**Kick-off: six-axis arm for arc welding and light handling**

Small fabrication shops ask us for a floor-mounted six-axis robot arm that can weld brackets and frames, and load parts between jobs. Their torches lose time when the conduit snags on fixtures, so it has to run inside the forearm and out through the tool flange. We plan 300 arms a year.

**Work**
- Payload 10 kg, its centre up to 110 mm beyond the flange or 100 mm off the flange axis.
- Reach 1,410 mm from the upright axis to the wrist centre.
- At least 140°/s on the three main axes and 260°/s on the wrist axes.
- At least ±150° about the upright axis and ±200° at the flange.
- Repeatability ±0.1 mm.

**Fit**
- Tool face to ISO 9409-1-80-6-M8.
- Customers' pedestals have four M16 threads on a 170 mm square. The base, with its sockets, must stay within 450 by 300 mm.
- Torch conduit 32 mm across.
- Forearm at most 240 mm wide, to pass between clamps.
- Arm at most 190 kg, for the customers' hoists.
- Our present cabinet feeds it: six servo drives for 200 V motors, with 24 V brake outputs.

**Conditions and service**
- Indoors, with welding dust and splashes: IP54.
- Axis positions must survive a year without power.
- Mechanical end stops on the three main axes. A full-speed hit may cost a cheap part, not a casting.
- The wrist's cables wear first. Fitters must be able to renew them without disturbing the rest of the cabling.
- Users will tie their own cables to the arm.

**Cost**
Build cost at most EUR 6,500 without the cabinet. Processes and suppliers are open.

## Design

**What the load asks of each axis**

The worst static case is the arm stretched out level. With estimated masses, J2 carries 25 kg of lower arm at 0.3 m, 20 kg of elbow at 0.65 m, 12 kg of forearm at 1.1 m, 3 kg of wrist at 1.3 m and the 10 kg load at 1.49 m. That is 52.5 kg m, or about 515 N m. J3 sees about 175 N m in the same way.

At the wrist, the load's centre lies 110 + 110 = 220 mm from J5, so it asks 21.6 N m. The wrist's own weight adds about 2. A load 100 mm off the flange axis asks 9.8 N m of J6.

The reach comes from 140 mm of shoulder offset, a 600 mm lower arm, and a forearm 650 mm long and 165 mm above J3: 140 + 600 + √(650² + 165²) = 1,411 mm.

**Drives, axis by axis**

| Axis | Motor | Ratio | Rated / peak, N m | Speed |
|---|---|---|---|---|
| J1 | 2 kW | 106 | 490 / 1,200 | 259°/s |
| J2 | 2 kW | 153 | 780 / 1,900 | 160°/s |
| J3 | 1 kW | 105 | 265 / 780 | 296°/s |
| J4 | 400 W | 80 | 60 / 110 | 294°/s |
| J5 | 150 W | 100 | 28 / 57 | 294°/s |
| J6 | 100 W | 78.6 | 14 / 25 | 427°/s |

J2 has 780 N m against 515, so the arm needs no balancer or spring. J1 lifts nothing. With the arm out it turns about 70 kg m², and 1,200 N m brings that to full speed in about 0.26 s, before the rotor's own inertia.

J1 to J3 get cycloidal reducers, whose main bearings also carry the arm. J4 to J6 get strain wave units. All six reducers and motors are bought. J1 and J2 share one motor type to save cost.

**Keeping the J1 axis free for cables**

A motor in line with J1 would be simplest, but a 2 kW motor is 184 mm long and fills the axis, so the cables would have to loop outside the base. I stand the motor on the turret, 96 mm behind the axis. A 30-tooth pinion drives a 98-tooth centre gear on a hollow reducer.

A steel tube with a 38 mm bore then takes the power bundle (18 mm) and the encoder bundle (15 mm) side by side. Both twist with J1 over some 390 mm or more, up to a gland on top of a riser. For the encoder cables that is 170 / 0.45 = 378° a metre, and a type rated for it has yet to be found.

The gear pair's play of 0.15 mm shrinks through the reducer: 0.15 / 73.5 / 32.54 × 1,410 = 0.09 mm at full reach. The flanks are therefore ground after hardening.

**A small foot under a long arm**

The 170 mm anchor square is given. The arm pulls hardest when it points along the square's 240 mm diagonal. Even then J2's peak torque alone puts 1,900 / 0.24 = 7.9 kN on one M16 anchor, and the arm's push on the shoulder, 330 mm up, adds up to some 3 kN. A class 8.8 M16 yields at about 100 kN. Wells in the casting leave 92 mm over each seat for a socket wrench. The connector box stands behind the foot and the J1 stop post in front, 400 by 272 mm in all with the sockets.

**Getting past the wrist centre with a conduit**

The conduit runs through the rear lid, a tube of 40 mm bore inside J4, the fork and the flange. The wrist body is a yoke, open at the back, so the conduit can bend at the J5 axis.

Wrist motors behind the elbow would need two concentric tubes, some 650 mm long, round the conduit, with a ring bevel pair for each. That costs too much. Instead both motors lie crosswise in the forearm, below the conduit, with their axes 52 mm apart. The longer is 112 mm, and the two mounting faces are 122 mm apart. With the belts and covers the forearm is 212 mm wide.

J5's belt runs in one prong to a flat strain wave unit. J6's belt runs in the other prong to bought mitre gears, a shaft beside J6, a 21:55 spur pair and, last, the hollow 30:1 unit. The order matters: 0.15 mm of play on the mitres' 10 mm pitch radius is 52 minutes of arc. At the flange it is divided by 78.6, to less than one. Bending J5 also turns J6, which the controller takes out.

**Cables that wind instead of twist**

The wrist's cables lie in a loose coil round the J4 shaft. Over J4's travel the coil's radius goes from 34 to 51 mm. With a 14 mm bundle it needs 27 to 58 mm, and there is 25 to 59 mm between shaft and barrel.

This harness is a part of its own and ends in four sockets on a hatch under the barrel. The arm harness plugs in there, after looping behind J2 and J3 and passing under a duct on the arm.

A lithium cell feeds the encoders while the cabinet is off: 2.6 Ah / (6 × 0.03 mA) = 14,400 h, or 1.6 years. It has its own door. A bracket and four bosses on the lower arm take the user's cables.

**Stops that bend before the castings break**

J1 to J3 meet 20 mm pins under polyurethane sleeves. J2's peak torque puts about 16 kN on a pin, 17 mm from its seat: 272 N m, and 346 MPa at the pin's surface, about S355's yield. A full-speed hit folds the pin at about 20³/6 × 345 = 460 N m. An M8 thread in its end then draws it out.

**Castings for 300 a year**

The housings need closed hollows, bosses and bearing seats in one piece. Dies would cost tens of thousands of euros each and couldn't form the closed hollows. Welding means jigs, and straightening before boring. Sand casting with cores suits both the volume and the cost aim.

The base is grey iron and the turret ductile iron, low down where weight does little harm. The castings beyond J2 are A356-T6 aluminium. The lower arm is a box about 168 by 80 mm with 10 mm walls. J2's peak torque stresses it to only some 10 MPa, against a fatigue strength of some 60, so stiffness and casting set the wall.

Bores that share a shaft or set a gear mesh are held to 0.04 to 0.06 mm from their reducer's seat. Shafts and pulleys are turned, and sheet covers and brackets are laser cut. Four identical pulleys and two identical motor plates serve both wrist belts.

**Assembly and service**

1. Build the J1 gearing into the turret, bolt it to the base from below, then press in the cable tube.
2. Bolt both reducers to the lower arm, hang it on the turret, then add the elbow.
3. Wind the wrist harness on the J4 shaft at the bench and slide the unit into the barrel.
4. Build wrist and forearm on the bench, and bolt them to J4 from outside.

To renew the wrist harness, open both side covers, unplug the wrist motors and free the clip in the forearm. Then take off forearm, lid, J4 pulley and hatch, and draw the J4 unit out.

**Check against the brief**

- Payload 10 kg: met on static torque at every axis. The closest is J5, about 24 of 28 N m.
- Reach: met, 1,411 mm.
- Speed: met, 160°/s at the slowest main axis and 294°/s at the slowest wrist axis. The motors then run above their rated 3,000 rpm, so these are transfer speeds.
- Travel: met, ±170° at J1 and ±220° at the flange.
- Repeatability: to be tested. J1's gear play counts, but the reducers' lost motion more: up to 1 arc minute is usual, or 0.41 mm at full reach. Their maker must state how closely they repeat.
- Tool face and anchors: met, six M8 on an 80 mm circle and four holes on the 170 mm square.
- Base: met, 400 by 272 mm.
- Conduit: its way is wide enough, 36 mm at the narrowest place, in the grommets. How it bends at J5's ends of travel, and how long it lasts, is to be tested. At 130° a plain arc from the liner has a radius of only 35 / tan 65° = 16 mm, so J5's range must be cut to suit the conduit.
- Forearm: met, 212 mm.
- Mass: about 170 kg by estimate, to be weighed.
- Cabinet: 200 V motors and 24 V brakes fit. Still to be confirmed is that its drives give up to 10 A, 30 at peak, and read the encoders.
- IP54: to be tested. Gaskets, O-rings and lip seals close the joints, and membrane grommets the conduit's way. The J4 motor plate has no seal in the model yet, and needs one.
- Positions without power: met by calculation, 1.6 years.
- End stops: fitted on J1 to J3. The full-speed hit is to be tested, above all on J2's pins, which sit only 30 mm deep in the turret. First to be worked out: the turret's stress at 460 / 0.017 = 27 kN, and whether J1's pin stops 70 × 4.52² / 2 = 715 J and the rotor's energy.
- Separate wrist harness: met, but the torch conduit and the forearm must come off first.
- User's cables: met.
- Cost: not costed; quotes are needed before release. Sand castings, the shared motor type, repeated pulleys and plates, and bought reducers serve it.

One weak spot I accept: the wrist has software limits only, as the brief asks for end stops on the main axes alone. Two are still open: the cable coil has 1 to 2 mm to spare, less than a sand casting's tolerance, so the barrel must widen or J4's travel shrink; and the base's skirt is just under 3 mm thick beside the floor plate's recess, which must be narrowed.

design.py (build123d, millimetres) builds the pieces and their assembly, and ends with product, the parts list, where each made piece names the folder of its shop programs. Its other words: bodies: what moves as one, the first standing still; joins: how the copies of a body hold; joints: a tree, each at 0 in the pose drawn; couples: gears, screws, belts and cables; order: each copy with the way it comes from, and how far; show: about six seconds of the product at work; stands: false if it is held, hung or bolted down; mounted: what a wall, door or bench holds; yearly: how many are made in a year; spec: the ratings, loads, sizes and flows of such a product; drives: what moves each axis; tools: tool points with their payload; harnesses: wires and cables with their ends, holds and runs, cut to length; tolerances: datums, sizes and fits that matter, by piece. Part 1 of 5:

FILE: design.py
"""Six-axis hollow-wrist industrial robot arm: 10 kg payload, 1,410 mm reach, drawn in its zero pose."""

from collections import namedtuple
from functools import cache
from math import acos, asin, atan, atan2, cos, degrees, hypot, pi, radians, sin, sqrt, tan

from build123d import *


# ---------------------------------------------------------------- axes
SHOULDER_OUT, SHOULDER_UP = 140, 330
ARM_LENGTH = 600
ELBOW_OFFSET = 165
FOREARM_LENGTH = 650
FLANGE_OUT = 110

SHOULDER = Pos(SHOULDER_OUT, 0, SHOULDER_UP)  # origin of the lower arm, on J2
ELBOW_AXIS = SHOULDER * Pos(0, 0, ARM_LENGTH)  # on J3
ELBOW = ELBOW_AXIS * Pos(0, 0, ELBOW_OFFSET)  # origin of the elbow housing, on J4
WRIST = ELBOW * Pos(FOREARM_LENGTH, 0, 0)  # origin of forearm and wrist, where J4, J5 and J6 meet

# ---------------------------------------------------------------- sketches and features
# A place across an axis is (u, v): (y, z) across X, (x, z) across Y, (x, y) across Z. h is measured along the axis.
CUT, COMMON = Mode.SUBTRACT, Mode.INTERSECT
CENTRE = (0, 0)
STOCK = 3  # machining allowance of the castings


def spot(axis, u, v, h):
    return Vector({"X": (h, u, v), "Y": (u, h, v), "Z": (u, v, h)}[axis[-1]])


def sign(side):
    return -1 if side[0] == "-" else 1


def way(side):
    return spot(side, 0, 0, sign(side))


def polar(r, angle, at=CENTRE):
    return at[0] + r * cos(radians(angle)), at[1] + r * sin(radians(angle))


def ring(d, count, start=0, at=CENTRE):
    """The places of a bolt circle."""
    return [polar(d / 2, start + 360 * k / count, at) for k in range(count)]


def oblong(u0, u1, v0, v1, r):
    """The corner circles of a rounded rectangle."""
    return [(u0 + r, v0 + r, r), (u1 - r, v0 + r, r), (u1 - r, v1 - r, r), (u0 + r, v1 - r, r)]


def arcs_round(circles, inset=0):
    """Start, middle and end of each arc of a taut line, anticlockwise round circles (u, v, r); a negative r is a hollow."""
    circles = [(u, v, r - inset) for u, v, r in circles]
    normals = [degrees(atan2(b[1] - a[1], b[0] - a[0]) - acos((a[2] - b[2]) / hypot(b[0] - a[0], b[1] - a[1]))) for a, b in zip(circles, circles[1:] + circles[:1])]
    arcs = []
    for (u, v, r), before, after in zip(circles, normals[-1:] + normals, normals):
        sweep_by = (after - before) % 360 - (360 if r < 0 else 0)
        arcs.append([polar(r, before + sweep_by * share, (u, v)) for share in (0, 0.5, 1)])
    return arcs


def outline(axis, circles, h, inset=0):
    arcs = [[spot(axis, *p, h) for p in arc] for arc in arcs_round(circles, inset)]
    return Wire([edge for arc, onward in zip(arcs, arcs[1:] + arcs[:1]) for edge in (Edge.make_three_point_arc(*arc), Edge.make_line(arc[2], onward[0]))])


def slab(axis, circles, h0, h1, inset=0):
    """An outline, extruded."""
    return Solid.extrude(Face(outline(axis, circles, h0, inset)), spot(axis, 0, 0, h1 - h0))


def drafted(axis, circles, *levels, edge=0):
    """An outline, lofted through levels (h, inset), with this radius on the rims of both ends."""
    solid = Solid.make_loft([outline(axis, circles, h, inset) for h, inset in levels], ruled=True)
    return solid.fillet(edge, rims(solid, axis, levels[0][0], levels[-1][0])) if edge else solid


def polygon(corners, place):
    """A face through corners (a, b) or (a, b, radius), each laid in space by place(a, b)."""
    face = Face(Wire.make_polygon([place(*c[:2]) for c in corners]))
    for a, b, r in (c for c in corners if len(c) == 3):
        face = face.fillet_2d(r, [face.vertices().sort_by_distance(place(a, b))[0]])
    return face


def prism(axis, corners, h0, h1):
    return Solid.extrude(polygon(corners, lambda u, v: spot(axis, u, v, h0)), spot(axis, 0, 0, h1 - h0))


def turned(profile, axis="Z", at=CENTRE):
    """A closed profile of corners (diameter, h) or (diameter, h, radius), revolved."""
    return Solid.revolve(polygon(profile, lambda d, h: spot(axis, at[0], at[1] - d / 2, h)), 360, Axis(spot(axis, *at, 0), way(axis[-1])))


def rod(d, h0, h1, axis="Z", at=CENTRE):
    return Solid.make_cylinder(d / 2, abs(h1 - h0), Plane(spot(axis, *at, min(h0, h1)), z_dir=way(axis[-1])))


def boss(d, root, tip, axis="Z", at=CENTRE):
    """A round boss, d across at its tip, with 2 degrees of draft."""
    return turned([(0, root), (d + 0.07 * abs(tip - root), root), (d, tip), (0, tip)], axis, at)


def gable(axis, pull, h0, h1):
    """The room between two ends across this axis, which lean in from the parting at zero, for draft."""
    corners = [(h0, 0), (h0 + 3, -150), (h1 - 3, -150), (h1, 0), (h1 - 3, 150), (h0 + 3, 150)]
    across = way(axis).cross(way(pull)) * 300
    return Solid.extrude(polygon(corners, lambda h, up: way(axis) * h + way(pull) * up - across), across * 2)


def rims(part, axis, *levels):
    """The edges that lie flat at these levels."""
    flat = lambda edge, h: all(abs((edge @ t).dot(way(axis)) - h) < 1e-4 for t in (0, 0.4, 1))
    return [edge for edge in part.edges() if any(flat(edge, h) for h in levels)]


def blend(r):
    """Fillets the junction that the last feature made."""
    fillet(edges(Select.NEW), r)


def spaced(circles, inset, count, start=0):
    """Places at even steps round an outline."""
    line = outline("Z", circles, 0, inset)
    return [(round(p.X, 1), round(p.Y, 1)) for p in (line @ ((start + k / count) % 1) for k in range(count))]


def on(side, at, h, x=None):
    """The location whose z points to that side."""
    return Plane(spot(side, *at, h), x_dir=x or spot(side, 1, 0, 0), z_dir=way(side)).location


# Machined features. side: where the tool comes from; top and floor are levels along that axis.
Recess = namedtuple("Recess", "side at d top floor open fit seal", defaults=(0, False, False))  # open: the diameter that is free already; fit: H7, with a lead-in; seal: with the long one, as an O-ring needs
Pocket = namedtuple("Pocket", "side circles top floor")
Facing = namedtuple("Facing", "side circles top floor width", defaults=(None,))  # width: only a rim so wide stands there
Holes = namedtuple("Holes", "side places d top floor kind pitch", defaults=("drill", None))  # drill, flat, ream, tap or tap through
Groove = namedtuple("Groove", "side at d width top floor")  # d: at its middle
PITCH = {3: 0.5, 4: 0.7, 5: 0.8, 6: 1, 8: 1.25, 10: 1.5, 12: 1.75}
CLEAR = {3: 3.4, 4: 4.5, 5: 5.5, 6: 6.6, 8: 9, 10: 11}
LEAD_IN, SEAL_LEAD_IN = (0.5, 45), (1.5, 30)  # width, and angle to the axis
LIP_CONE = 20  # degrees, on the end of a shaft that enters a lip seal
PLAY = 0.03  # off the shaft, at pilots and sliding seats
GRIP = 0.009  # at the seats of bearings: m5 on shafts, N7 in housings
FLOAT = 0.2  # endwise, so that no screw clamps through a bearing's balls, and no piece seats at two levels
DRILL_POINT = 140
OVERRUN = 2  # of a facing cut past its outline


def tap_drill(holes):
    """Pitch, core diameter, and how far the drill runs on past the thread."""
    pitch = holes.pitch or PITCH[holes.d]
    return pitch, round(holes.d - pitch + 0.01, 1), 0 if holes.kind == "tap through" else 2 * pitch


def seal_groove(side, at, seal, top):
    """In a face, for an O-ring (bore, cord), which is squeezed by 23% and fills 77%."""
    bore, cord = seal
    return Groove(side, at, bore + cord, round(4 * cord / 3), top, top - sign(side) * round(0.767 * cord, 2))


def cutters(feature):
    """What a machined feature takes away."""
    side, top, floor, out = feature.side, feature.top, feature.floor, sign(feature.side)
    if isinstance(feature, (Pocket, Facing)):
        return [slab(side, feature.circles, floor, top, -OVERRUN * isinstance(feature, Facing))]
    d = feature.d
    if isinstance(feature, Groove):
        return [turned([(d - feature.width, top), (d + feature.width, top), (d + feature.width, floor), (d - feature.width, floor)], side, feature.at)]
    if isinstance(feature, Recess):
        wide, angle = SEAL_LEAD_IN if feature.seal else LEAD_IN
        mouth = [(d + 2 * wide, top), (d, top - out * wide / tan(radians(angle)))] if feature.fit else [(d, top)]
        return [turned([(0, top), *mouth, (d, floor), (0, floor)], side, feature.at)]
    profile = [(0, top), (d, top), (d, floor)]
    if feature.kind == "tap":
        _, d, further = tap_drill(feature)
        profile += [(d, floor), (d, floor - out * further)]
    point = 0 if feature.kind in ("flat", "ream", "tap through") else d / 2 / tan(radians(DRILL_POINT / 2))
    return [turned([*profile, (0, profile[-1][1] - out * point)], side, at) for at in feature.places]


def machine(features):
    """Cuts the features from the part that is being built."""
    for holes in (False, True):
        if tools := [tool for feature in features if isinstance(feature, Holes) == holes for tool in cutters(feature)]:
            add(tools, mode=CUT)


# A turned piece along z: its outside and its bore as steps (diameter, from, to), the chamfer of its edges, and the diameter at the tip of a lead-in cone on its +z end.
Round = namedtuple("Round", "outside bore edge tip", defaults=((), 0.3, 0))


def stepped(steps, edge, outward, tip=0):
    """The corners (diameter, z) of a row of steps, with every projecting edge chamfered."""
    corners = []
    for k, (d, z0, z1) in enumerate(steps):
        rise = [outward * (d - steps[j][0]) / 2 if 0 <= j < len(steps) else 2 * edge for j in (k - 1, k + 1)]
        corners += [(d - 2 * outward * edge, z0), (d, z0 + edge)] if rise[0] > edge else [(d, z0)]
        corners += [(d, z1 - edge), (d - 2 * outward * edge, z1)] if rise[1] > edge else [(d, z1)]
    if tip:
        corners[-2:] = [(d, z1 - (d - tip) / 2 / tan(radians(LIP_CONE))), (tip, z1)]
    return corners


def blank(piece):
    inside = stepped(piece.bore, piece.edge, -1) if piece.bore else [(0, piece.outside[0][1]), (0, piece.outside[-1][2])]
    return turned(stepped(piece.outside, piece.edge, 1, piece.tip) + inside[::-1])


def belt_centres(belt_teeth, pitch, small, large):
    """The centre distance at which a stock belt is taut."""
    b = pitch * (belt_teeth - (small + large) / 2)
    return (b + sqrt(b * b - 2 * (pitch * (large - small) / pi) ** 2)) / 4


Motor = namedtuple("Motor", "flange ear body cap pilot pilot_high circle screw shaft reach key")
BIG_MOTOR = Motor(130, 14, 150, 34, 110, 6, 145, 8, 22, 45, 6)  # J1 and J2
J3_MOTOR = Motor(80, 10, 130, 30, 70, 3, 90, 6, 19, 35, 6)
J4_MOTOR = Motor(60, 7, 105, 25, 50, 3, 70, 5, 14, 30, 5)
WRIST_MOTOR = Motor(40, 4, 82, 18, 30, 2.5, 46, 4, 8, 25, 3)  # J6
J5_MOTOR = WRIST_MOTOR._replace(body=94)
KEY_PROUD, KEYWAY_DEPTH = {2: 0.8, 3: 1.2, 5: 2, 6: 2.5}, {2: 1, 3: 1.4, 5: 2.3, 6: 2.8}  # DIN 6885, by the key's width: over the shaft, and in the hub
PULLEY_KEY, MITRE_KEY = (WRIST_MOTOR.key, 14), (2, 8)  # width and length; the driven shafts take the motors' key, so that one pulley fits both

# Cycloidal reducers: z = 0 is the case's seating face, the spigot points to the motor, and the output lies at -reach.
Cycloid = namedtuple("Cycloid", "outer case spigot flange reach carrier pilot case_circle case_screw carrier_circle carrier_screw")
J1_UNIT = Cycloid(222, 190, 28, 22, 40, 160, 90, 206, 8, 130, 10)
J2_UNIT = Cycloid(222, 190, 19, 24, 55, 160, 60, 206, 8, 130, 10)
J3_UNIT = Cycloid(159, 136, 22, 18, 40, 118, 50, 148, 6, 92, 8)
CASE_SCREWS, CARRIER_SCREWS = 12, 9
PILOT_HIGH, SPIGOT_PLAY = 4, 0.08

Bearing = namedtuple("Bearing", "bore outer width")
B688, B6812, B6813, B6818 = Bearing(8, 16, 5), Bearing(60, 78, 10), Bearing(65, 85, 10), Bearing(90, 115, 13)
TUBE_SEAL, INPUT_SEAL, SPINDLE_SEAL = Bearing(45, 58, 7), Bearing(8, 14, 4), Bearing(43, 53, 4)
STOP_PIN_D, PIN_GRIP, BUFFER_BORE, BUFFER_D, BUFFER_LONG = 20, 0.035, 19.6, 32, 30
PIN_SEAT, J2_PIN_SEAT = 55, 30  # deep in aluminium and grey iron, short in the turret's ductile iron
PIN_HOLE, J2_PIN_HOLE = PIN_SEAT + 1, J2_PIN_SEAT + 1
STOP_PIN, J2_STOP_PIN = (Round([(STOP_PIN_D + PIN_GRIP, -seat, BUFFER_LONG)], (), 1) for seat in (PIN_SEAT, J2_PIN_SEAT))
PULLING_THREAD = Holes("+Z", [CENTRE], 8, BUFFER_LONG, BUFFER_LONG - 11, "tap")
LARGE_DOWEL, SMALL_DOWEL, DOWEL_GRIP, DOWEL_PLAY = (8, 20), (4, 10), 0.02, 0.05  # one clocks each axis' output flange
DRAW_BOLT, DRAW_SEAT, DRAW_THREAD = 6, -23.5, 19  # holds a sun gear on its motor's shaft
MOTOR_SEAL, J3_MOTOR_SEAL, HUB_SEAL, J2_HUB_SEAL = (116, 3), (74, 1.5), (106, 3), (146, 3)  # O-rings: bore and cord
PORT_D, PORT_PITCH, PORT_FACE = 10, 1, 16  # DIN 908 plugs M10 x 1
CLIP_BAND, CLIP_WIDE, CLIP_EAR = 2, 12, 9  # DIN 3016 lined clips
TRUNK_D, SIGNALS_D, CABLES_D, ARM_BUNDLE_D, WRIST_BUNDLE_D = 18, 15, 28, 22, 14
CONDUIT = 40  # the way for the tool's conduit, from the rear lid to the flange; none of the robot's own cables lies in it


def case_places(unit, at=CENTRE):
    return ring(unit.case_circle, CASE_SCREWS, 180 / CASE_SCREWS, at)


def carrier_places(unit, at=CENTRE):
    return ring(unit.carrier_circle, CARRIER_SCREWS, 0, at)


def motor_places(motor, at=CENTRE):
    return ring(motor.circle, 4, 45, at)


def carrier_dowel(unit, at=CENTRE):
    return polar(unit.carrier_circle / 2, 180, at)


def dowel_hole(side, at, dowel, face):
    d, length = dowel
    return Holes(side, [at], d, face, face - sign(side) * (length / 2 + 1), "ream")


def grease_ports(side, places, face, floor):
    """Inlet and outlet, at opposite sides of a reducer."""
    return [Holes(side, places, PORT_D, face, face - sign(side) * 10, "tap", PORT_PITCH), Holes(side, places, 9, face, floor)]


# ---------------------------------------------------------------- base and J1
FOOT = [(119, -69, 14), (119, 69, 14), (66, 121, 14), (22, 122, 14), (-80, 85, 18), (-102, 50, 14), (-102, -50, 14), (-80, -85, 18), (22, -122, 14), (66, -121, 14)]
PLINTH_TOP, BASE_TOP, BASE_CEILING = 66, 90, 74
ANCHORS = [(5 + u, v) for u in (-85, 85) for v in (-85, 85)]  # four M16 on a 170 square, with 92 of headroom for a socket wrench
ANCHOR_D, ANCHOR_SEAT = 18, 16
BOX_FACE, BOX_FRONT, BOX_HALF, BOX_TOP = -170, -131, 64, 157  # connector box
BOX_WINDOW = oblong(-48, 48, 16, 146, 6)
POST, POST_TOP, J1_STOP_R = oblong(131, 188, -40, 40, 8), 150, 163
POST_WINDOW_TOP = POST_TOP - PIN_HOLE - 8
FLOOR_HALF = [(76, 40, 12), (48, 110, 12), (-10, 102, 14), (-40, 82, 12), (-68, 72, -15), (-140, 46, 12)]
FLOOR_PLATE = FLOOR_HALF + [(u, -v, r) for u, v, r in FLOOR_HALF[::-1]]
FLOOR_SEAT, FLOOR_THICK = 11, 5
FLOOR_SCREWS = [(u, s * v) for u, v in ((79, 42), (-38, 82), (-136, 52)) for s in (-1, 1)]
# Two clips hold the power cores and the encoder cables side by side under the J1 tube; their screws face the connector box's window
TRUNK_Y, SIGNALS_Y, BASE_CLIP_Z, STAY_FACE = -9.5, 11, 56, TRUNK_D / 2 + CLIP_BAND
BASE_CLIPS = [(TRUNK_Y - TRUNK_D / 2 - CLIP_EAR, BASE_CLIP_Z), (SIGNALS_Y + SIGNALS_D / 2 + CLIP_EAR, BASE_CLIP_Z)]
STAY_THICK, STAY_TOE, STAY_TOP, STAY_SPAN, STAY_SCREWS = 3, 42, 65, (-36, 36), [(32, -20), (32, 20)]
STAY_THREAD = Holes("-X", BASE_CLIPS, 5, STAY_FACE, STAY_FACE + STAY_THICK, "tap through")
PLATE_SCREWS = [(u, v) for u in (-54, 54) for v in (10, 80, 148)]
BOX_WALL, EARTH_AT = -142, (0, 79)  # the protective earth's screw, inside the box
OUTER_EARTH_AT, OUTER_EARTH_SEAT = (48, 116), PLINTH_TOP - 1.5  # for the user's second earth lead
BASE_GROOVE = seal_groove("+Z", CENTRE, HUB_SEAL, BASE_TOP)
BASE_CUTS = [
    Facing("-Z", oblong(-176, 204, -144, 144, 30), -6, 0),
    Pocket("-Z", [(u, v, r + 1) for u, v, r in FLOOR_PLATE], 0, FLOOR_SEAT),
    Recess("-Z", CENTRE, 152, BASE_CEILING - STOCK, BASE_CEILING, 40),
    Holes("-Z", FLOOR_SCREWS, 5, FLOOR_SEAT, FLOOR_SEAT + 9, "tap"),
    Holes("+Z", carrier_places(J1_UNIT), CLEAR[10], BASE_TOP, BASE_CEILING - STOCK),
    Holes("-Z", ANCHORS, ANCHOR_D, 0, ANCHOR_SEAT + STOCK),
    Recess("+Z", CENTRE, 204, BASE_TOP + STOCK, BASE_TOP, 40),
    Recess("+Z", CENTRE, J1_UNIT.pilot, BASE_TOP, BASE_TOP - PILOT_HIGH - 1, 40, True),
    Recess("+Z", CENTRE, 48, BASE_TOP - PILOT_HIGH - 1, BASE_CEILING - 1, 40, True),
    BASE_GROOVE,
    *(Recess("+Z", at, 32, ANCHOR_SEAT + STOCK, ANCHOR_SEAT) for at in ANCHORS),
    Facing("+Z", POST, POST_TOP + STOCK, POST_TOP),
    Holes("+Z", [(J1_STOP_R, 0)], STOP_PIN_D, POST_TOP, POST_TOP - PIN_HOLE, "ream"),
    Facing("-X", oblong(-BOX_HALF - 2, BOX_HALF + 2, -4, BOX_TOP + 2, 2), BOX_FACE - 6, BOX_FACE),
    Holes("-X", PLATE_SCREWS, 4, BOX_FACE, BOX_FACE + 11, "tap"),
    Holes("-X", [EARTH_AT], 14, BOX_WALL - 2, BOX_WALL + 1, "flat"),
    Holes("-X", [EARTH_AT], 5, BOX_WALL + 1, BOX_WALL + 11, "tap"),
    Holes("+Z", [OUTER_EARTH_AT], 16, PLINTH_TOP + 2, OUTER_EARTH_SEAT, "flat"),
    Holes("+Z", [OUTER_EARTH_AT], 5, OUTER_EARTH_SEAT, OUTER_EARTH_SEAT - 10, "tap"),
    dowel_hole("+Z", carrier_dowel(J1_UNIT), LARGE_DOWEL, BASE_TOP),
]

BACKLASH, J1_BACKLASH = 0.06, 0.075  # off each gear's teeth; the flanks are ground after hardening
Gear = namedtuple("Gear", "module teeth z0 z1 backlash", defaults=(BACKLASH,))
J1_SEAT = BASE_TOP + J1_UNIT.reach  # the turret's underside
CENTRE_GEAR_Z, PINION_Z = 166, 165
CENTRE_TEETH, PINION_TEETH = Gear(1.5, 98, 0, 14, J1_BACKLASH), Gear(1.5, 30, 0, 16, J1_BACKLASH)
J1_MOTOR_AT = (-CENTRE_TEETH.module * (CENTRE_TEETH.teeth + PINION_TEETH.teeth) / 2, 0)


def tip_d(gear):
    return gear.module * (gear.teeth + 2)


CENTRE_GEAR = Round([(60 - PLAY, -3, 0), (tip_d(CENTRE_TEETH), 0, 14), (65, 14, 18), (B6812.bore + GRIP, 18, 28)], [(48, -3, 28)], 0.5)
CENTRE_GEAR_SCREWS = ring(84, 6)
CENTRE_GEAR_CUTS = [Holes("+Z", CENTRE_GEAR_SCREWS, CLEAR[5], 14, -1), Holes("+Z", CENTRE_GEAR_SCREWS, 10, 14, 8, "flat")]
J1_PINION = Round([(tip_d(PINION_TEETH), 0, 16), (40, 16, 40)], [(BIG_MOTOR.shaft, 0, 40)], 0.5)
J1_PINION_CUTS = [Holes("+X", [(0, 28)], 6, 20, 10, "tap through")]
# The tube is pressed in once the turret is bolted down: its seat centres it before its cone meets the seal's lip. z = 0 on the base's ceiling
J1_TUBE = Round([(56, -4, 0), (48.07, 0, 10), (TUBE_SEAL.bore, 10, 130)], [(38, -4, 130)], 0.8, 41.5)

# ---------------------------------------------------------------- turret and J2
J2_AT = (SHOULDER_OUT, SHOULDER_UP)
TURRET_D, DECK, J1_MOTOR_SEAT = 244, 208, 212
J1_LUG_HALF = 9
HOUSING_D, J2_SEAT, HOUSING_BACK, J2_MOTOR_SEAT = 260, -45, 15, 0
J2_RANGE = (-42, 155)
J2_DOG_R, J2_DOG_ANGLE, J2_BUFFER_R, STOP_BOSS_D = 120, -4, 128, 42
OVERTRAVEL = 2  # degrees from the controller's limit to the buffer


def stop_angle(dog_r, buffer_r):
    """The angle between a dog and a buffer at the controller's limit."""
    touch = (STOP_PIN_D + BUFFER_D) / 2
    return degrees(acos((dog_r**2 + buffer_r**2 - touch**2) / (2 * dog_r * buffer_r))) + OVERTRAVEL


J2_BUFFERS = [polar(J2_BUFFER_R, J2_DOG_ANGLE - limit - s * stop_angle(J2_DOG_R, J2_BUFFER_R), J2_AT) for limit, s in zip(J2_RANGE, (-1, 1))]
J2_BUFFER_SEAT = -66
# The riser carries the trunk on up the J1 axis, so that it twists over about 400 mm, and shuts the J1 tube from above. It is bonded into a deep socket on the deck
RISER_D, RISER_WALL, RISER_FOOT, RISER_TOP, BOND = 48, 2, 208, 475, 0.2
RISER_BORE, RISER_SOCKET_D, RISER_SOCKET_TOP = RISER_D - 2 * RISER_WALL, 58, 230
RISER_THREAD = Holes("+Z", [CENTRE], 50, 18, 7, "tap through", 1.5)
RISER_CAP = Round([(56, -20, RISER_THREAD.top)], [(RISER_D + BOND, -20, 0), (RISER_BORE, 0, 3), (RISER_THREAD.d - RISER_THREAD.pitch, 3, RISER_THREAD.top)], 0.5)
RISER_NOTCH, RISER_CLIP_AT = RISER_D / 2 + CLIP_BAND, (RISER_D / 2 + CLIP_EAR, 386)
J1_PORTS = [(-16, -66), (-16, 66)]
J1_PORT_THREADS = Holes("+Z", J1_PORTS, PORT_D, DECK - 3, 183, "tap through", PORT_PITCH)
MOTOR_GROOVES = [seal_groove("+Z", J1_MOTOR_AT, MOTOR_SEAL, J1_MOTOR_SEAT), seal_groove("+Y", J2_AT, MOTOR_SEAL, J2_MOTOR_SEAT)]
TURRET_CUTS = [
    Recess("-Z", CENTRE, TURRET_D + 6, J1_SEAT - 7, J1_SEAT, 180),
    Recess("-Z", CENTRE, J1_UNIT.case, J1_SEAT, J1_SEAT + J1_UNIT.spigot + 1, 146, True, seal=True),
    Recess("-Z", CENTRE, 156, J1_SEAT + J1_UNIT.spigot + 1, 184, 38),
    Recess("-Z", CENTRE, B6812.outer + PLAY, 184, 194 + FLOAT, 38, True),
    Recess("-Z", CENTRE, 70, 194 + FLOAT, 195, 38),
    Recess("-Z", CENTRE, TUBE_SEAL.outer, 195, 202, 38, True),
    Recess("-Z", CENTRE, 47, 202, 206, 26),
    Recess("-Z", CENTRE, RISER_BORE, 206, RISER_FOOT + 1, 26),
    Holes("-Z", case_places(J1_UNIT), 8, J1_SEAT, J1_SEAT + 15, "tap"),
    Pocket("+Z", oblong(J1_MOTOR_AT[0] - 74, J1_MOTOR_AT[0] + 66, -72, 72, 11), J1_MOTOR_SEAT + 5, J1_MOTOR_SEAT),
    Recess("+Z", J1_MOTOR_AT, BIG_MOTOR.pilot, J1_MOTOR_SEAT, J1_MOTOR_SEAT - 7, 0, True),
    Recess("+Z", J1_MOTOR_AT, 52, J1_MOTOR_SEAT - 7, PINION_Z - 2),
    Holes("+Z", motor_places(BIG_MOTOR, J1_MOTOR_AT), 8, J1_MOTOR_SEAT, J1_MOTOR_SEAT - 13, "tap"),
    Holes("+Z", J1_PORTS, PORT_FACE, DECK + 2, DECK - 3, "flat"),
    Holes("+Z", [CENTRE], RISER_D + BOND, RISER_SOCKET_TOP + 12, RISER_FOOT, "flat"),
    Recess("-Y", J2_AT, J2_UNIT.outer + 2, J2_BUFFER_SEAT - STOCK, J2_SEAT, 178),
    *(Recess("-Y", at, STOP_BOSS_D + 4, J2_BUFFER_SEAT - STOCK, J2_BUFFER_SEAT) for at in J2_BUFFERS),
    Recess("-Y", J2_AT, J2_UNIT.case, J2_SEAT, J2_SEAT + J2_UNIT.spigot + 1, 100, True, seal=True),
    Recess("-Y", J2_AT, 130, J2_SEAT + J2_UNIT.spigot + 1, -8, 100),
    Holes("-Y", J2_BUFFERS, STOP_PIN_D, J2_BUFFER_SEAT, J2_BUFFER_SEAT + J2_PIN_HOLE, "ream"),
    Pocket("+Y", oblong(-16, RISER_NOTCH, 246, 415, 11), HOUSING_BACK + STOCK, -RISER_NOTCH),
    Pocket("+Y", oblong(8, RISER_CLIP_AT[0] + 10, RISER_CLIP_AT[1] - 16, 432, 11), HOUSING_BACK + STOCK, -RISER_NOTCH),
    Recess("+Y", J2_AT, 174, HOUSING_BACK + STOCK, J2_MOTOR_SEAT, 100),
    Recess("+Y", J2_AT, BIG_MOTOR.pilot, J2_MOTOR_SEAT, -9, 100, True),
    Holes("+Y", case_places(J2_UNIT, J2_AT), CLEAR[8], HOUSING_BACK + STOCK, J2_SEAT - 1),
    Holes("+Y", case_places(J2_UNIT, J2_AT), 15, HOUSING_BACK + STOCK, 0, "flat"),
    Holes("+Y", motor_places(BIG_MOTOR, J2_AT), 8, J2_MOTOR_SEAT, J2_MOTOR_SEAT - 13, "tap"),
    *grease_ports("+Y", ring(154, 2, 90, J2_AT), J2_MOTOR_SEAT, J2_SEAT + J2_UNIT.spigot),
    *MOTOR_GROOVES,
    Holes("+Y", [RISER_CLIP_AT], 5, -RISER_NOTCH, -RISER_NOTCH - 9, "tap"),
]

# ---------------------------------------------------------------- lower arm (origin on J2)
ARM_TOP = (0, ARM_LENGTH)
ARM_OUTLINE = [(0, 0, 110), (984, 300, -900), (*ARM_TOP, 73), (-984, 300, -900)]
ARM_INNER, ARM_PARTING, ARM_WALL = -108, -135, 10
ARM_CROWN = [(-191, -130), (-191, 58, 40), (-198, 90, 60), (-178, 500, 60), (-166, 545, 40), (-166, 700)]  # the outer face, as (y, z)
ARM_ROOM = [(-132, -130), (-132, 90, 20), (ARM_INNER - ARM_WALL, 130, 20), (ARM_INNER - ARM_WALL, 700)]
J2_HUB = J2_SEAT - J2_UNIT.reach
J3_SEAT = -50
J3_HUB = J3_SEAT - J3_UNIT.reach
J3_RANGE = (-80, 80)
J3_STOP_R, J3_DOG_ANGLE = 98, -58
J2_DOG, J3_DOG = polar(J2_DOG_R, J2_DOG_ANGLE), polar(J3_STOP_R, J3_DOG_ANGLE, ARM_TOP)
ARM_WINDOW = oblong(-22, 22, 245, 355, 16)  # the core's upper print, under the duct
DUCT_PAD, DUCT_SEAT = oblong(-46, 46, 200, 400, 12), -106
DUCT_SCREWS = [(u, v) for u in (-37, 37) for v in (245, 355)]
ARM_CLIPS = [(ARM_BUNDLE_D / 2 + CLIP_EAR, v) for v in (214, 386)]
DRESS_BOSSES = [((-42, 185), -197), ((42, 185), -197), ((-42, 412), -185), ((42, 412), -185)]  # for the user's cable clamps: place and face
ARM_PLUGS = [((20, 122), -199), ((-32, 540), -173)]  # close the holes of the two prints that the core stands on
CORE_PLUG_D, CORE_PLUG_PITCH, CORE_FOOT_D = 26, 1.5, 20
BRACKET_SCREWS = [(18, 470), (38, 470)]
ARM_EARTH_AT = (-22, 212)
J2_HUB_GROOVE, J3_HUB_GROOVE = seal_groove("+Y", CENTRE, J2_HUB_SEAL, J2_HUB), seal_groove("+Y", ARM_TOP, HUB_SEAL, J3_HUB)
ARM_CUTS = [
    Recess("+Y", CENTRE, 286, J2_HUB + STOCK, J2_HUB),
    Recess("+Y", ARM_TOP, 242, J3_HUB + STOCK, J3_HUB),
    Recess("+Y", CENTRE, J2_UNIT.pilot, J2_HUB, J2_HUB - PILOT_HIGH - 1, 0, True),
    Recess("+Y", ARM_TOP, J3_UNIT.pilot, J3_HUB, J3_HUB - PILOT_HIGH - 1, 0, True),
    J2_HUB_GROOVE,
    J3_HUB_GROOVE,
    Facing("+Y", oblong(-48, 52, 198, 482, 8), DUCT_SEAT + STOCK, DUCT_SEAT),
    Holes("+Y", carrier_places(J2_UNIT), 10, J2_HUB, J2_HUB - 21, "tap"),
    Holes("+Y", carrier_places(J3_UNIT, ARM_TOP), 8, J3_HUB, J3_HUB - 17, "tap"),
    Holes("+Y", [J2_DOG], STOP_PIN_D, J2_HUB, J2_HUB - PIN_HOLE, "ream"),
    Holes("+Y", [J3_DOG], STOP_PIN_D, J3_HUB, J3_HUB - PIN_HOLE, "ream"),
    dowel_hole("+Y", carrier_dowel(J2_UNIT), LARGE_DOWEL, J2_HUB),
    dowel_hole("+Y", carrier_dowel(J3_UNIT, ARM_TOP), LARGE_DOWEL, J3_HUB),
    Holes("+Y", DUCT_SCREWS + ARM_CLIPS + BRACKET_SCREWS + [ARM_EARTH_AT], 5, DUCT_SEAT, ARM_INNER - ARM_WALL - 1, "tap through"),
    *(Recess("-Y", at, 20, face - STOCK, face) for at, face in DRESS_BOSSES),
    *(Holes("-Y", [at], 6, face, face + 16, "tap through") for at, face in DRESS_BOSSES),
    *(Recess("-Y", at, 42, face - STOCK, face) for at, face in ARM_PLUGS),
    *(Holes("-Y", [at], CORE_PLUG_D, face, face + 19, "tap through", CORE_PLUG_PITCH) for at, face in ARM_PLUGS),
    Holes("-Y", [(8, 472), (8, 492)], 6, -182, -164, "tap through"),
    Holes("+X", [(-157, 330)], 8, 84, 68, "tap through"),
]

# ---------------------------------------------------------------- elbow and J4 (origin on J4, over J3)
J3_AT = (0, -ELBOW_OFFSET)
J3_HOUSING_D, J3_MOTOR_SEAT = 188, -8
J3_BOSS_D = 48  # round each stop pin
J3_BUFFERS = [polar(J3_STOP_R, J3_DOG_ANGLE + limit + s * stop_angle(J3_STOP_R, J3_STOP_R), J3_AT) for limit, s in zip(J3_RANGE, (-1, 1))]
CASING = [(-28, -14, 88), (0, -44, 60), (76, -48, 36), (110, -4, 36), (110, 44, 36), (0, 50, 60), (-38, 18, 76)]
CASING_FACE, CASING_RIM, CONE_END = -70, -56, 28
LOBE = [(76, -48, 31), (110, -4, 31), (110, 44, 31), (0, 50, 30), (0, -52, 30)]  # the belt's room, which carries the J4 motor
LOBE_FACE, LOBE_WALL = 10, 9
BARREL_D, BARREL_END = 132, 160
FEEDER_PAD, FEEDER_TOP = oblong(0, 97, -50, 12, 4), 85
LIFTING_EYE = (16, -18)  # for one M12 eye, 770 over the centre of mass: in the zero pose the robot hangs within 3 degrees of level; it comes off after transport
GASKET, GASKET_SHEET = 1, 1.2  # squeezed and free
LID_THICK = 8
LID_SCREWS = spaced(CASING, 6.5, 8, 0.02)
# The strain wave unit sits at the back of the barrel. Its own bearing and a ball bearing, which slides in the barrel's line-bored nose, carry the output shaft; all draw out as one
J4_SEAT, J4_CASE_D, J4_SPIGOT_D, J4_OUTPUT_D, J4_PILOT_D, J4_BORE, J4_REACH = 18, 113, 85, 82, 60, 54, 56
J4_CASE_SCREWS, J4_SHAFT_SCREWS, J4_PULLEY_SCREWS, J4_OUTPUT_SCREWS = ring(102, 8, 22.5), ring(70, 8, 22.5), ring(61, 6), ring(109, 12, 15)
J4_DOWEL_AT, COIL_CLIP_ANGLE = (0, -54.5), 45
COIL_CLIP_AT = polar(31.5, COIL_CLIP_ANGLE)
J4_BELT_X, J4_SCREW_SEAT, J4_OUTPUT, J4_BEARING_X, J4_FACE = -1.5, 7, J4_SEAT + J4_REACH, 145, 170
NECK_FLANGE_D, NECK_PILOT_D = 122, 88
J4_SHAFT_SEAT = J4_OUTPUT + 7
COIL_ROOM = (J4_SHAFT_SEAT + 5, J4_BEARING_X - 2)  # round the shaft's waist, where the wrist's cables lie in a loose coil; the screws' heads are sunk, so that it can't chafe on them

Pulley = namedtuple("Pulley", "pitch teeth bore width flange hub hub_long nose nose_long key")  # teeth from z = 0 to width, then flange and hub; the nose is a pilot, or bears on a bearing
J4_PULLEY, J4_WHEEL = Pulley(5, 30, 14, 13.5, 1.5, 30, 12, 0, 0, J4_MOTOR.key), Pulley(5, 48, 47, 13.5, 1.5, 69, 4, J4_BORE - PLAY, 3, 0)  # HTD 5M
SMALL_PULLEY = Pulley(3, 20, 8, 9.5, 1, 21, 7, 10.5, 1, WRIST_MOTOR.key)  # HTD 3M
Tooth = namedtuple("Tooth", "pitch_line depth root flare tip")  # grooves to ISO 13050, type H: the pitch line over the tips, two radii, and each flank's angle
HTD = {3: Tooth(0.38, 1.28, 1, 15, 0.3), 5: Tooth(0.57, 2.16, 1.56, 7, 0.5)}
J4_BELT, J5_BELT, J6_BELT = 81, 165, 199  # teeth
J4_MOTOR_AT = polar(belt_centres(J4_BELT, 5, J4_PULLEY.teeth, J4_WHEEL.teeth), 8)
J4_PLATE, J4_PLATE_THICK, J4_PLATE_SLOTS = oblong(-32, 32, -46, 46, 12), 6, [(u, v) for u in (-15, 13) for v in (-38, 38)]
J4_PLATE_SCREWS = [(J4_MOTOR_AT[0] + u, J4_MOTOR_AT[1] + v) for u, v in J4_PLATE_SLOTS]
J4_PLATE_THREADS = Holes("+X", J4_PLATE_SCREWS, 5, LOBE_FACE, LOBE_FACE - LOBE_WALL - 2, "tap through")
TENSION = 4  # travel of the slots that tension the belts
# A box under the far side of the barrel opens into the coil's room. Its hatch carries the sockets of the wrist harness, and the post that anchors the coil
HATCH_FACE, HATCH_THICK, HATCH_MIDDLE = -85, 4, 47
HATCH, HATCH_WINDOW = oblong(58, 130, HATCH_MIDDLE - 29, HATCH_MIDDLE + 29, 5), oblong(72, 116, HATCH_MIDDLE - 23, HATCH_MIDDLE + 23, 6)
HATCH_SCREWS = [(u, HATCH_MIDDLE + v) for u in (65, 123) for v in (-21, 21)]
PanelSocket = namedtuple("PanelSocket", "thread pitch across mouth")
MOTOR_SOCKET, ENCODER_SOCKET, SOCKET_OUT, SOCKET_BACK, SOCKET_NUT = PanelSocket(16, 1.5, 19, 12), PanelSocket(10, 0.75, 13, 8), 12, 10, 3
MOTOR_SOCKETS, ENCODER_SOCKETS = ([(u, HATCH_MIDDLE + v) for v in (-11.5, 11.5)] for u in (104, 82))  # J5, J6
CABLE_POST_AT, CABLE_POST = (86, HATCH_MIDDLE), Round([(10, 0, 49), (6, 49, 57), (8, 57, 59)])
CABLE_POST_THREAD = Holes("-Z", [CENTRE], 4, 0, 9, "tap")
HATCH_THREADS = Holes("-Z", HATCH_SCREWS, 4, HATCH_FACE, HATCH_FACE + 9, "tap")
ELBOW_CLIP_AT = polar(85, 210, J3_AT)
J3_MOTOR_GROOVE = seal_groove("+Y", J3_AT, J3_MOTOR_SEAL, J3_MOTOR_SEAT)
ELBOW_CUTS = [
    Recess("-Y", J3_AT, J3_UNIT.outer + 3, J3_SEAT - STOCK, J3_SEAT, 124),
    *(Recess("-Y", at, J3_BOSS_D + 1, J3_SEAT - STOCK, J3_SEAT) for at in J3_BUFFERS),
    Recess("-Y", J3_AT, J3_UNIT.case, J3_SEAT, J3_SEAT + J3_UNIT.spigot + 1, 60, True, seal=True),
    Recess("-Y", J3_AT, 76, J3_SEAT + J3_UNIT.spigot + 1, J3_MOTOR_SEAT - 5, 60),
    Holes("-Y", case_places(J3_UNIT, J3_AT), CLEAR[6], J3_SEAT, -8),
    Holes("-Y", J3_BUFFERS, STOP_PIN_D, J3_SEAT, J3_SEAT + PIN_HOLE, "ream"),
    Recess("+Y", J3_AT, 112, HOUSING_BACK, J3_MOTOR_SEAT, 60),
    Recess("+Y", J3_AT, J3_MOTOR.pilot, J3_MOTOR_SEAT, J3_MOTOR_SEAT - 6, 60, True),
    Holes("+Y", case_places(J3_UNIT, J3_AT), 12, HOUSING_BACK, -12, "flat"),
    Holes("+Y", motor_places(J3_MOTOR, J3_AT), 6, J3_MOTOR_SEAT, J3_MOTOR_SEAT - 12, "tap"),
    *grease_ports("+Y", ring(96, 2, 90, J3_AT), J3_MOTOR_SEAT, J3_SEAT + J3_UNIT.spigot),
    J3_MOTOR_GROOVE,
    Recess("+Y", polar(94, 210, J3_AT), 36, HOUSING_BACK, HOUSING_BACK - 1),
    Holes("+Y", [ELBOW_CLIP_AT], 5, HOUSING_BACK - 1, HOUSING_BACK - 11, "tap"),
    Facing("-X", CASING, CASING_FACE - 7, CASING_FACE, 16),
    Recess("-X", CENTRE, J4_SPIGOT_D, LOBE_FACE - LOBE_WALL, J4_SEAT + 5, 76, True),
    Holes("-X", J4_CASE_SCREWS, 10, LOBE_FACE - LOBE_WALL - 1, J4_SCREW_SEAT, "flat"),
    Holes("-X", J4_CASE_SCREWS, CLEAR[5], J4_SCREW_SEAT, J4_SEAT + 1),
    Holes("-X", LID_SCREWS, 4, CASING_FACE, CASING_FACE + 9.5, "tap"),
    Recess("-X", J4_MOTOR_AT, 56, LOBE_FACE - LOBE_WALL - 1, LOBE_FACE + 7),
    Recess("+X", CENTRE, BARREL_D + 6, BARREL_END + 6, BARREL_END, 70),
    Recess("+X", CENTRE, B6818.outer, BARREL_END, J4_BEARING_X - 5, 104, True),
    Pocket("+Y", oblong(46, 142, HATCH_FACE - 24, HATCH_FACE, 11), HATCH_MIDDLE + 30, HATCH_MIDDLE - 29.5),
    Pocket("+Y", oblong(LOBE_FACE, LOBE_FACE + 24, -92, 90, 11), 142, 67),
    Facing("+Z", FEEDER_PAD, FEEDER_TOP + 5, FEEDER_TOP),
    Holes("+Z", [(u, v) for u in (22, 82) for v in (-38, 2)], 6, FEEDER_TOP, FEEDER_TOP - 12, "tap"),
    Holes("+Z", [LIFTING_EYE], 12, FEEDER_TOP, FEEDER_TOP - 21, "tap"),
]
PIPE_D, PIPE_BACK = CONDUIT + 2, CASING_FACE - 4  # the J4 cable tube turns with the forearm, and keeps the tool's conduit off belt, coil and motors
J4_SHAFT = Round([(J4_PILOT_D - PLAY, J4_OUTPUT - 3, J4_OUTPUT), (J4_OUTPUT_D + 2, J4_OUTPUT, COIL_ROOM[0]), (50, *COIL_ROOM), (B6818.bore + GRIP, COIL_ROOM[1], J4_BEARING_X + B6818.width), (96, J4_BEARING_X + B6818.width, BARREL_END + 1.5),
                  (NECK_FLANGE_D, BARREL_END + 1.5, J4_FACE), (NECK_PILOT_D - PLAY, J4_FACE, J4_FACE + 6)], [(PIPE_D + 0.2, J4_OUTPUT - 3, J4_FACE + 6)], 0.5)
J4_SHAFT_CUTS = [
    Pocket("+Z", [(*polar(35, angle), 7.3) for angle in (112.5, 135, 157.5)], J4_FACE + 6, COIL_ROOM[1] - 0.5),  # the cables' way into the forearm
    Holes("+Z", J4_SHAFT_SCREWS, 10, J4_FACE + 6, J4_SHAFT_SEAT, "flat"),  # for the screws of the rear flange, and their driver
    Holes("+Z", J4_OUTPUT_SCREWS, 5, J4_FACE, BARREL_END + 0.5, "tap through"),
    dowel_hole("+Z", J4_DOWEL_AT, SMALL_DOWEL, J4_FACE),
    Holes("+Z", [COIL_CLIP_AT], CLEAR[6], J4_FACE + 6, COIL_ROOM[1] + 10, "flat"),
    Holes("+Z", [COIL_CLIP_AT], 5, COIL_ROOM[1] + 10, COIL_ROOM[1] - 1, "tap through"),
    Holes("-Z", [COIL_CLIP_AT], 8, J4_OUTPUT - 3, COIL_ROOM[0] + 1, "flat"),  # for the driver of the clip's screw
    Holes("-Z", J4_SHAFT_SCREWS, CLEAR[5], J4_OUTPUT, J4_SHAFT_SEAT + 1),
]
LID_BUSH = Round([(56, -3, 0), (48.08, 0, 10.2), (48.7, 10.2, 12)], [(CONDUIT, -3, 5), (PIPE_D + 1, 5, 12)], 0.8)  # its barb snaps behind the lid

# ---------------------------------------------------------------- forearm (origin at the wrist centre)
NECK_FACE, NECK_D, NECK_FLANGE = J4_FACE - FOREARM_LENGTH, 96, 8
FLARE = [(-386, 54, 54, -54, 52), (-360, 65, 56, -64, 42), (-325, 70, 56.5, -72, 30), (-280, 70, 57, -74, 26)]  # x, half width, top, bottom, corner
SIDE = [(0, 0, 57), (-200, 20, 40), (-288, 19, 40), (-292, -41, 36), (-150, -37, 40)]
SEAM, SEAM_INSET, COVER_TOP = 72, 2, 106
FORK_HALF, CROTCH, CROTCH_WALL = 54, -160, 12
PRONG_FLOOR, TRAY_RIM = 61, 7  # the floors of the belt trays
COVER_SCREWS, COVER_SEAT = spaced(SIDE, 6.5, 14, 0.01), 81
MOTOR_DROP = -42.5  # both wrist motors lie under the conduit
J5_MOTOR_AT, J6_MOTOR_AT = ((-sqrt(belt_centres(belt, 3, SMALL_PULLEY.teeth, SMALL_PULLEY.teeth) ** 2 - MOTOR_DROP**2), MOTOR_DROP) for belt in (J5_BELT, J6_BELT))
WRIST_PLATE, WRIST_PLATE_THICK = [(34, -14, 7), (34, 14, 7), (-16, 15, 6), (-33, 5, 8), (-16, -15, 6)], 4
PLATE_SEAT = [(39, -16, 6), (39, 17, 6), (-39, 17, 6), (-39, -4, 6), (-22, -16, 6)]
WRIST_PLATE_SLOTS = [(-32, 5), (32, -13), (32, 10)]
J5_PLATE_SCREWS, J6_PLATE_SCREWS = ([(at[0] + u, at[1] + v) for u, v in WRIST_PLATE_SLOTS] for at in (J5_MOTOR_AT, J6_MOTOR_AT))
J5_CASE_D, J5_OUTPUT_D, J5_CASE_FACE, J5_OUTPUT_FACE = 90, 62, -53, -32  # flat strain wave unit
J5_CASE_SCREWS, J5_OUTPUT_SCREWS, HOUSING_SCREWS = ring(79, 8, 22.5), ring(33, 8, 22.5), ring(62, 4, 45)
J5_PILOT_D, J5_DOWEL_AT = 52, (-26, 0)  # the wave generator goes in through this pilot, on its shaft
FOREARM_CLIP_AT = (-310, 16)
# The conduit guide shuts the motor room toward the fork: it lies on a gasket, on a machined pad round the core's opening
WINDOW_D, GUIDE_HALF, GUIDE_SEAT, GUIDE_THICK = 64, 40, CROTCH + 1, 8
GUIDE_OUTLINE, GUIDE_PAD = (oblong(-half, half, -half, half, 7) for half in (GUIDE_HALF, GUIDE_HALF + 2))
GUIDE_SCREWS = ring(90, 4, 45)
GUIDE_THREADS = Holes("+X", GUIDE_SCREWS, 4, GUIDE_SEAT, CROTCH - CROTCH_WALL - 1, "tap through")


def round_about(at, circles, more=0):
    return [(at[0] + u, at[1] + v, r + more) for u, v, r in circles]


FOREARM_CUTS = [
    *(cut for side, s, motor_at, plate_screws in (("+Y", 1, J6_MOTOR_AT, J6_PLATE_SCREWS), ("-Y", -1, J5_MOTOR_AT, J5_PLATE_SCREWS)) for cut in (
        Facing(side, SIDE, s * (SEAM + STOCK), s * SEAM, 14),
        Recess(side, CENTRE, 89, s * (PRONG_FLOOR + 2), s * PRONG_FLOOR),
        Holes(side, COVER_SCREWS, 4, s * SEAM, s * (SEAM - 9), "tap"),
        Pocket(side, round_about(motor_at, PLATE_SEAT), s * (PRONG_FLOOR + 2), s * PRONG_FLOOR),
        Pocket(side, round_about(motor_at, oblong(-24, 24, -22, 29, 3.5)), s * (PRONG_FLOOR + 2), s * (FORK_HALF - 1)),
        Holes(side, plate_screws, 4, s * PRONG_FLOOR, s * (FORK_HALF - 4), "tap through"))),
    Pocket("+Y", oblong(-282, -196, -5, 44, 12), PRONG_FLOOR + 2, FORK_HALF - 1),  # a hand hole to the motors' plugs on each side
    Recess("+Y", CENTRE, B6813.outer, PRONG_FLOOR, FORK_HALF - 1, 0, True),
    Pocket("-Y", oblong(-282, -196, -5, 44, 12), -PRONG_FLOOR - 2, 1 - FORK_HALF),
    Recess("-Y", CENTRE, J5_PILOT_D, -PRONG_FLOOR, J5_CASE_FACE + 3, 0, True),
    Holes("-Y", HOUSING_SCREWS, 4, -PRONG_FLOOR, J5_CASE_FACE + 3, "tap through"),
    Holes("-Y", J5_CASE_SCREWS, CLEAR[4], -PRONG_FLOOR, J5_CASE_FACE + 3),
    Holes("-Y", [FOREARM_CLIP_AT], 5, -PRONG_FLOOR - 2, 1 - FORK_HALF, "tap through"),
    Recess("-X", CENTRE, NECK_FLANGE_D + 14, NECK_FACE - 6, NECK_FACE, 80),
    Recess("-X", CENTRE, NECK_PILOT_D, NECK_FACE, NECK_FACE + 6.5, 80, True),
    Holes("-X", J4_OUTPUT_SCREWS, CLEAR[5], NECK_FACE, NECK_FACE + NECK_FLANGE + 1),
    Holes("-X", [J4_DOWEL_AT], SMALL_DOWEL[0], NECK_FACE, NECK_FACE + NECK_FLANGE + 2, "ream"),
    *(Pocket("+Z", oblong(-336, -286, v - 14, v + 14, 3.5), 61, 55) for v in (-34, 34)),  # pads for the user's valves
    *(Pocket("+Z", oblong(-215, -190, v - 17, v + 17, 3.5), 61, 58) for v in (-28, 34)),
]

# ---------------------------------------------------------------- wrist (origin at the wrist centre)
# A yoke, open at the back, so that the tool's conduit bends through the wrist centre. The J6 drive runs in the far cheek:
# mitre gears, a shaft beside J6, a spur pair, and last a hollow strain wave unit, which divides their backlash by 30.
BODY_HUB_D, BODY_SIDE, BODY_BACK, BODY_FACE, BODY_D, RING_D, RING_END = 72, 52, -47, 68, 102, 104, 96
YOKE_HALF, TRUMPET = 20, [(20, 60), (23, 38), (27, 27), (32, 21.5), (37, 19.6)]  # x and half height of the conduit's mouth
J6_GEAR_TEETH, J6_PINION_TEETH = Gear(1, 55, 45, 53), Gear(1, 21, 44.5, 53.5)
SHAFT_AT = (J6_GEAR_TEETH.module * (J6_GEAR_TEETH.teeth + J6_PINION_TEETH.teeth) / 2, 0)
FRONT_BEARING_X, REAR_BEARING_X, GEAR_FLOOR, LOCK_WASHER = 38, -35, 43, 2
J6_SPIGOT_D, J6_SPIGOT_END, J6_INPUT_D, J6_BORE, J6_PILOT_D, J6_OUTPUT_D, J6_OUTPUT = 80, 55, 47, 44, SPINDLE_SEAL.outer, 84, RING_END + 1  # strain wave unit
RING_SCREWS, FLANGE_SCREWS, TRUNNION_SCREWS, J6_DOWEL_AT = ring(94, 8, 22.5), ring(62, 6, 15), ring(55, 6, 30), polar(31, 45)
LINER_D, LINER_BACK, MITRE_ROOM_D, END_CAP_Y, END_CAP_THICK = SPINDLE_SEAL.bore, 35, 45, YOKE_HALF + 1.5, 5
SPINDLE_SEAL_X = J6_OUTPUT - 3.5 - SPINDLE_SEAL.width  # in the unit's pilot, behind the flange's spigot; it runs on the ground steel liner
J6_PORTS = [((0, 36), -34.5, -19), ((48, 0), -43.5, -27)]  # grease inlet at the mitres and outlet at the spur pair: place, face, floor

BODY_CUTS = [
    Recess("+X", CENTRE, RING_D + 14, BODY_FACE + 6, BODY_FACE, 50),
    Recess("+X", CENTRE, J6_SPIGOT_D, BODY_FACE, J6_SPIGOT_END - 2.5, 50, True),
    Recess("+X", CENTRE, 60, J6_SPIGOT_END - 2.5, GEAR_FLOOR),
    Recess("+X", SHAFT_AT, 24.4, BODY_FACE, GEAR_FLOOR),
    Recess("+X", SHAFT_AT, B688.outer, GEAR_FLOOR, FRONT_BEARING_X - 1, 0, True),
    Recess("+X", CENTRE, LINER_D, GEAR_FLOOR, LINER_BACK - FLOAT, 0, True),
    Holes("+X", [SHAFT_AT], 13, FRONT_BEARING_X, REAR_BEARING_X),
    Holes("+X", [(30, 15)], 5, J6_SPIGOT_END - 2.5, 12),  # the grease's way from the mitres to the spur pair
    Holes("+X", RING_SCREWS, 3, BODY_FACE, BODY_FACE - 8.5, "tap"),
    Recess("-X", SHAFT_AT, 40, BODY_BACK - 5, BODY_BACK),
    Recess("-X", SHAFT_AT, 19, BODY_BACK, REAR_BEARING_X),
    Recess("-X", SHAFT_AT, B688.outer, REAR_BEARING_X, REAR_BEARING_X + B688.width, 0, True),
    Facing("+Y", oblong(BODY_BACK - 2, BODY_FACE + 2, -38, 38, 4), BODY_SIDE + 4, BODY_SIDE),
    Recess("+Y", CENTRE, MITRE_ROOM_D, BODY_SIDE, END_CAP_Y, 0, True),
    Recess("+Y", CENTRE, MITRE_ROOM_D - 2, END_CAP_Y, J5_OUTPUT_FACE + 6),
    Holes("+Y", TRUNNION_SCREWS, 4, BODY_SIDE, BODY_SIDE - 9, "tap"),
    Recess("-Y", CENTRE, J5_CASE_D + 4, -52, J5_OUTPUT_FACE - 2),
    Recess("-Y", CENTRE, J5_OUTPUT_D, J5_OUTPUT_FACE - 2, J5_OUTPUT_FACE, 0, True),
    Holes("-Y", J5_OUTPUT_SCREWS, CLEAR[5], J5_OUTPUT_FACE, 2 - YOKE_HALF),
    dowel_hole("-Y", J5_DOWEL_AT, SMALL_DOWEL, J5_OUTPUT_FACE),
    *(cut for at, face, floor in J6_PORTS for cut in (Holes("-Z", [at], 11, face - 8, face, "flat"), Holes("-Z", [at], 5, face, floor, "tap through"))),
]
TAIL_THREAD = Holes("-X", [SHAFT_AT], 20, BODY_BACK, BODY_BACK + 9, "tap through", 1)
TAIL_D, TAIL_LONG, TAIL_NOSE = 27, 66, REAR_BEARING_X - BODY_BACK + 0.5  # its nose clamps the rear bearing's outer ring, and its shoulder stays clear of the body
TAIL_CAP = Round([(TAIL_D, -TAIL_LONG, 0), (18, 0, 2), (20, 2, 8), (15.8, 8, TAIL_NOSE)])
TAIL_BORE = Holes("+Z", [CENTRE], 13, TAIL_NOSE, -45)
TAIL_FLATS = (-22, -10, 24)  # from, to, across
LINER = Round([(LINER_D + 0.06, LINER_BACK, GEAR_FLOOR), (LINER_D + 4, GEAR_FLOOR, GEAR_FLOOR + 1.3), (LINER_D, GEAR_FLOOR + 1.3, 99)], [(CONDUIT, LINER_BACK, 99)], 0.2, 41)  # its collar is captive between body and gear
J6_GEAR = Round([(tip_d(J6_GEAR_TEETH), *J6_GEAR_TEETH[2:4])], [(J6_INPUT_D - 0.03, *J6_GEAR_TEETH[2:4])])  # shrunk onto the unit's input shaft
# ISO 9409-1-80-6-M8: 100 h8 outside, 50 H7 recess, six M8 and one 8 H7 pin hole on an 80 circle
TOOL_FLANGE = Round([(J6_PILOT_D - PLAY, J6_OUTPUT - 3, J6_OUTPUT), (100, J6_OUTPUT, FLANGE_OUT)], [(J6_BORE, J6_OUTPUT - 3, 100), (CONDUIT, 100, FLANGE_OUT - 6), (50, FLANGE_OUT - 6, FLANGE_OUT)], 0.5)
FLANGE_CUTS = [
    Holes("+Z", ring(80, 6, 0), 8, FLANGE_OUT, FLANGE_OUT - 8.5, "tap"),
    Holes("+Z", [polar(40, 90)], 8, FLANGE_OUT, FLANGE_OUT - 8, "ream"),
    Holes("+Z", [J6_DOWEL_AT], SMALL_DOWEL[0], FLANGE_OUT, J6_OUTPUT - 2, "ream"),
    Holes("+Z", FLANGE_SCREWS, CLEAR[4], FLANGE_OUT, J6_OUTPUT - 1),
    Holes("+Z", FLANGE_SCREWS, 8, FLANGE_OUT, J6_OUTPUT + 6, "flat"),
]
# The nut clamps both inner rings, both spacers, a shim and the mitre gear against the pinion's shoulder; the rear bearing locates the shaft.
PINION_SHAFT = Round([(5, -44, -36), (3.9, -36, REAR_BEARING_X + 1), (B688.bore - GRIP, REAR_BEARING_X + 1, GEAR_FLOOR), (10.5, GEAR_FLOOR, J6_PINION_TEETH.z0), (tip_d(J6_PINION_TEETH), *J6_PINION_TEETH[2:4])])
MITRE_MODULE, MITRE_TEETH, MITRE_FACE, MITRE_HUB, MITRE_FRONT, MITRE_BACK, MITRE_SCREW = 1, 20, 4.5, 16, 7.5, 20, 16  # z is measured from the cone's apex
SHIM = 0.6  # one sets each mitre gear's mounting distance: picked from 0.1 to 1.2, by contact pattern, for 0.08 to 0.15 of backlash
FRONT_SPACER, REAR_SPACER = (Round([(10.5, *span)], [(B688.bore, *span)], 0.1) for span in ((MITRE_BACK, FRONT_BEARING_X), (REAR_BEARING_X + B688.width + SHIM, MITRE_FRONT)))
# Turned pieces on J5: z is the distance from the forearm's middle plane.
# The trunnion is screwed to the wrist body, so the mitres' mesh doesn't depend on the fork's width; its bearing floats in the prong.
J5_BELT_Y, J6_BELT_Y, J6_BEARINGS, SUPPORT_Y, TRUNNION_TOP = 72, 76, (60, 70), 53, 65
TRUNNION = Round([(MITRE_ROOM_D - PLAY, 49, BODY_SIDE), (B6813.bore + GRIP, BODY_SIDE, SUPPORT_Y + B6813.width), (70, SUPPORT_Y + B6813.width, TRUNNION_TOP), (24, TRUNNION_TOP, 75)],
                 [(26, 49, 60), (B688.outer - GRIP, 60, 65), (INPUT_SEAL.outer, 65, 70), (B688.outer - GRIP, 70, 75)])
TRUNNION_CUTS = [Holes("+Z", TRUNNION_SCREWS, CLEAR[4], TRUNNION_TOP, BODY_SIDE - 1)]
J5_HOUSING = Round([(J5_PILOT_D - PLAY, 48, PRONG_FLOOR), (70, PRONG_FLOOR, 67), (26, 67, 71)], [(B688.outer - GRIP, 48, 53), (13, 53, 66), (B688.outer - GRIP, 66, 71)])
HOUSING_CUTS = [Holes("+Z", HOUSING_SCREWS, CLEAR[4], 67, PRONG_FLOOR - 1)]
GENERATOR_HUB, FLAT_DEPTH = (38, 46), 0.5  # it sits on a flat, and an end screw clamps it against the shaft's collar
J5_SHAFT = Round([(8 - GRIP, GENERATOR_HUB[0] + 0.5, GENERATOR_HUB[1]), (10.5, GENERATOR_HUB[1], 48), (B688.bore - GRIP, 48, 91)])
J6_SHAFT = Round([(8 - GRIP, SHAFT_AT[0] + MITRE_FRONT + 0.5, SHAFT_AT[0] + MITRE_BACK + SHIM), (10.5, SHAFT_AT[0] + MITRE_BACK + SHIM, J6_BEARINGS[0]), (B688.bore - GRIP, J6_BEARINGS[0], 95)])


def pulley_d(pulley):
    """Over the tips of the teeth."""
    return round(pulley.teeth * pulley.pitch / pi - 2 * HTD[pulley.pitch][0], 2)
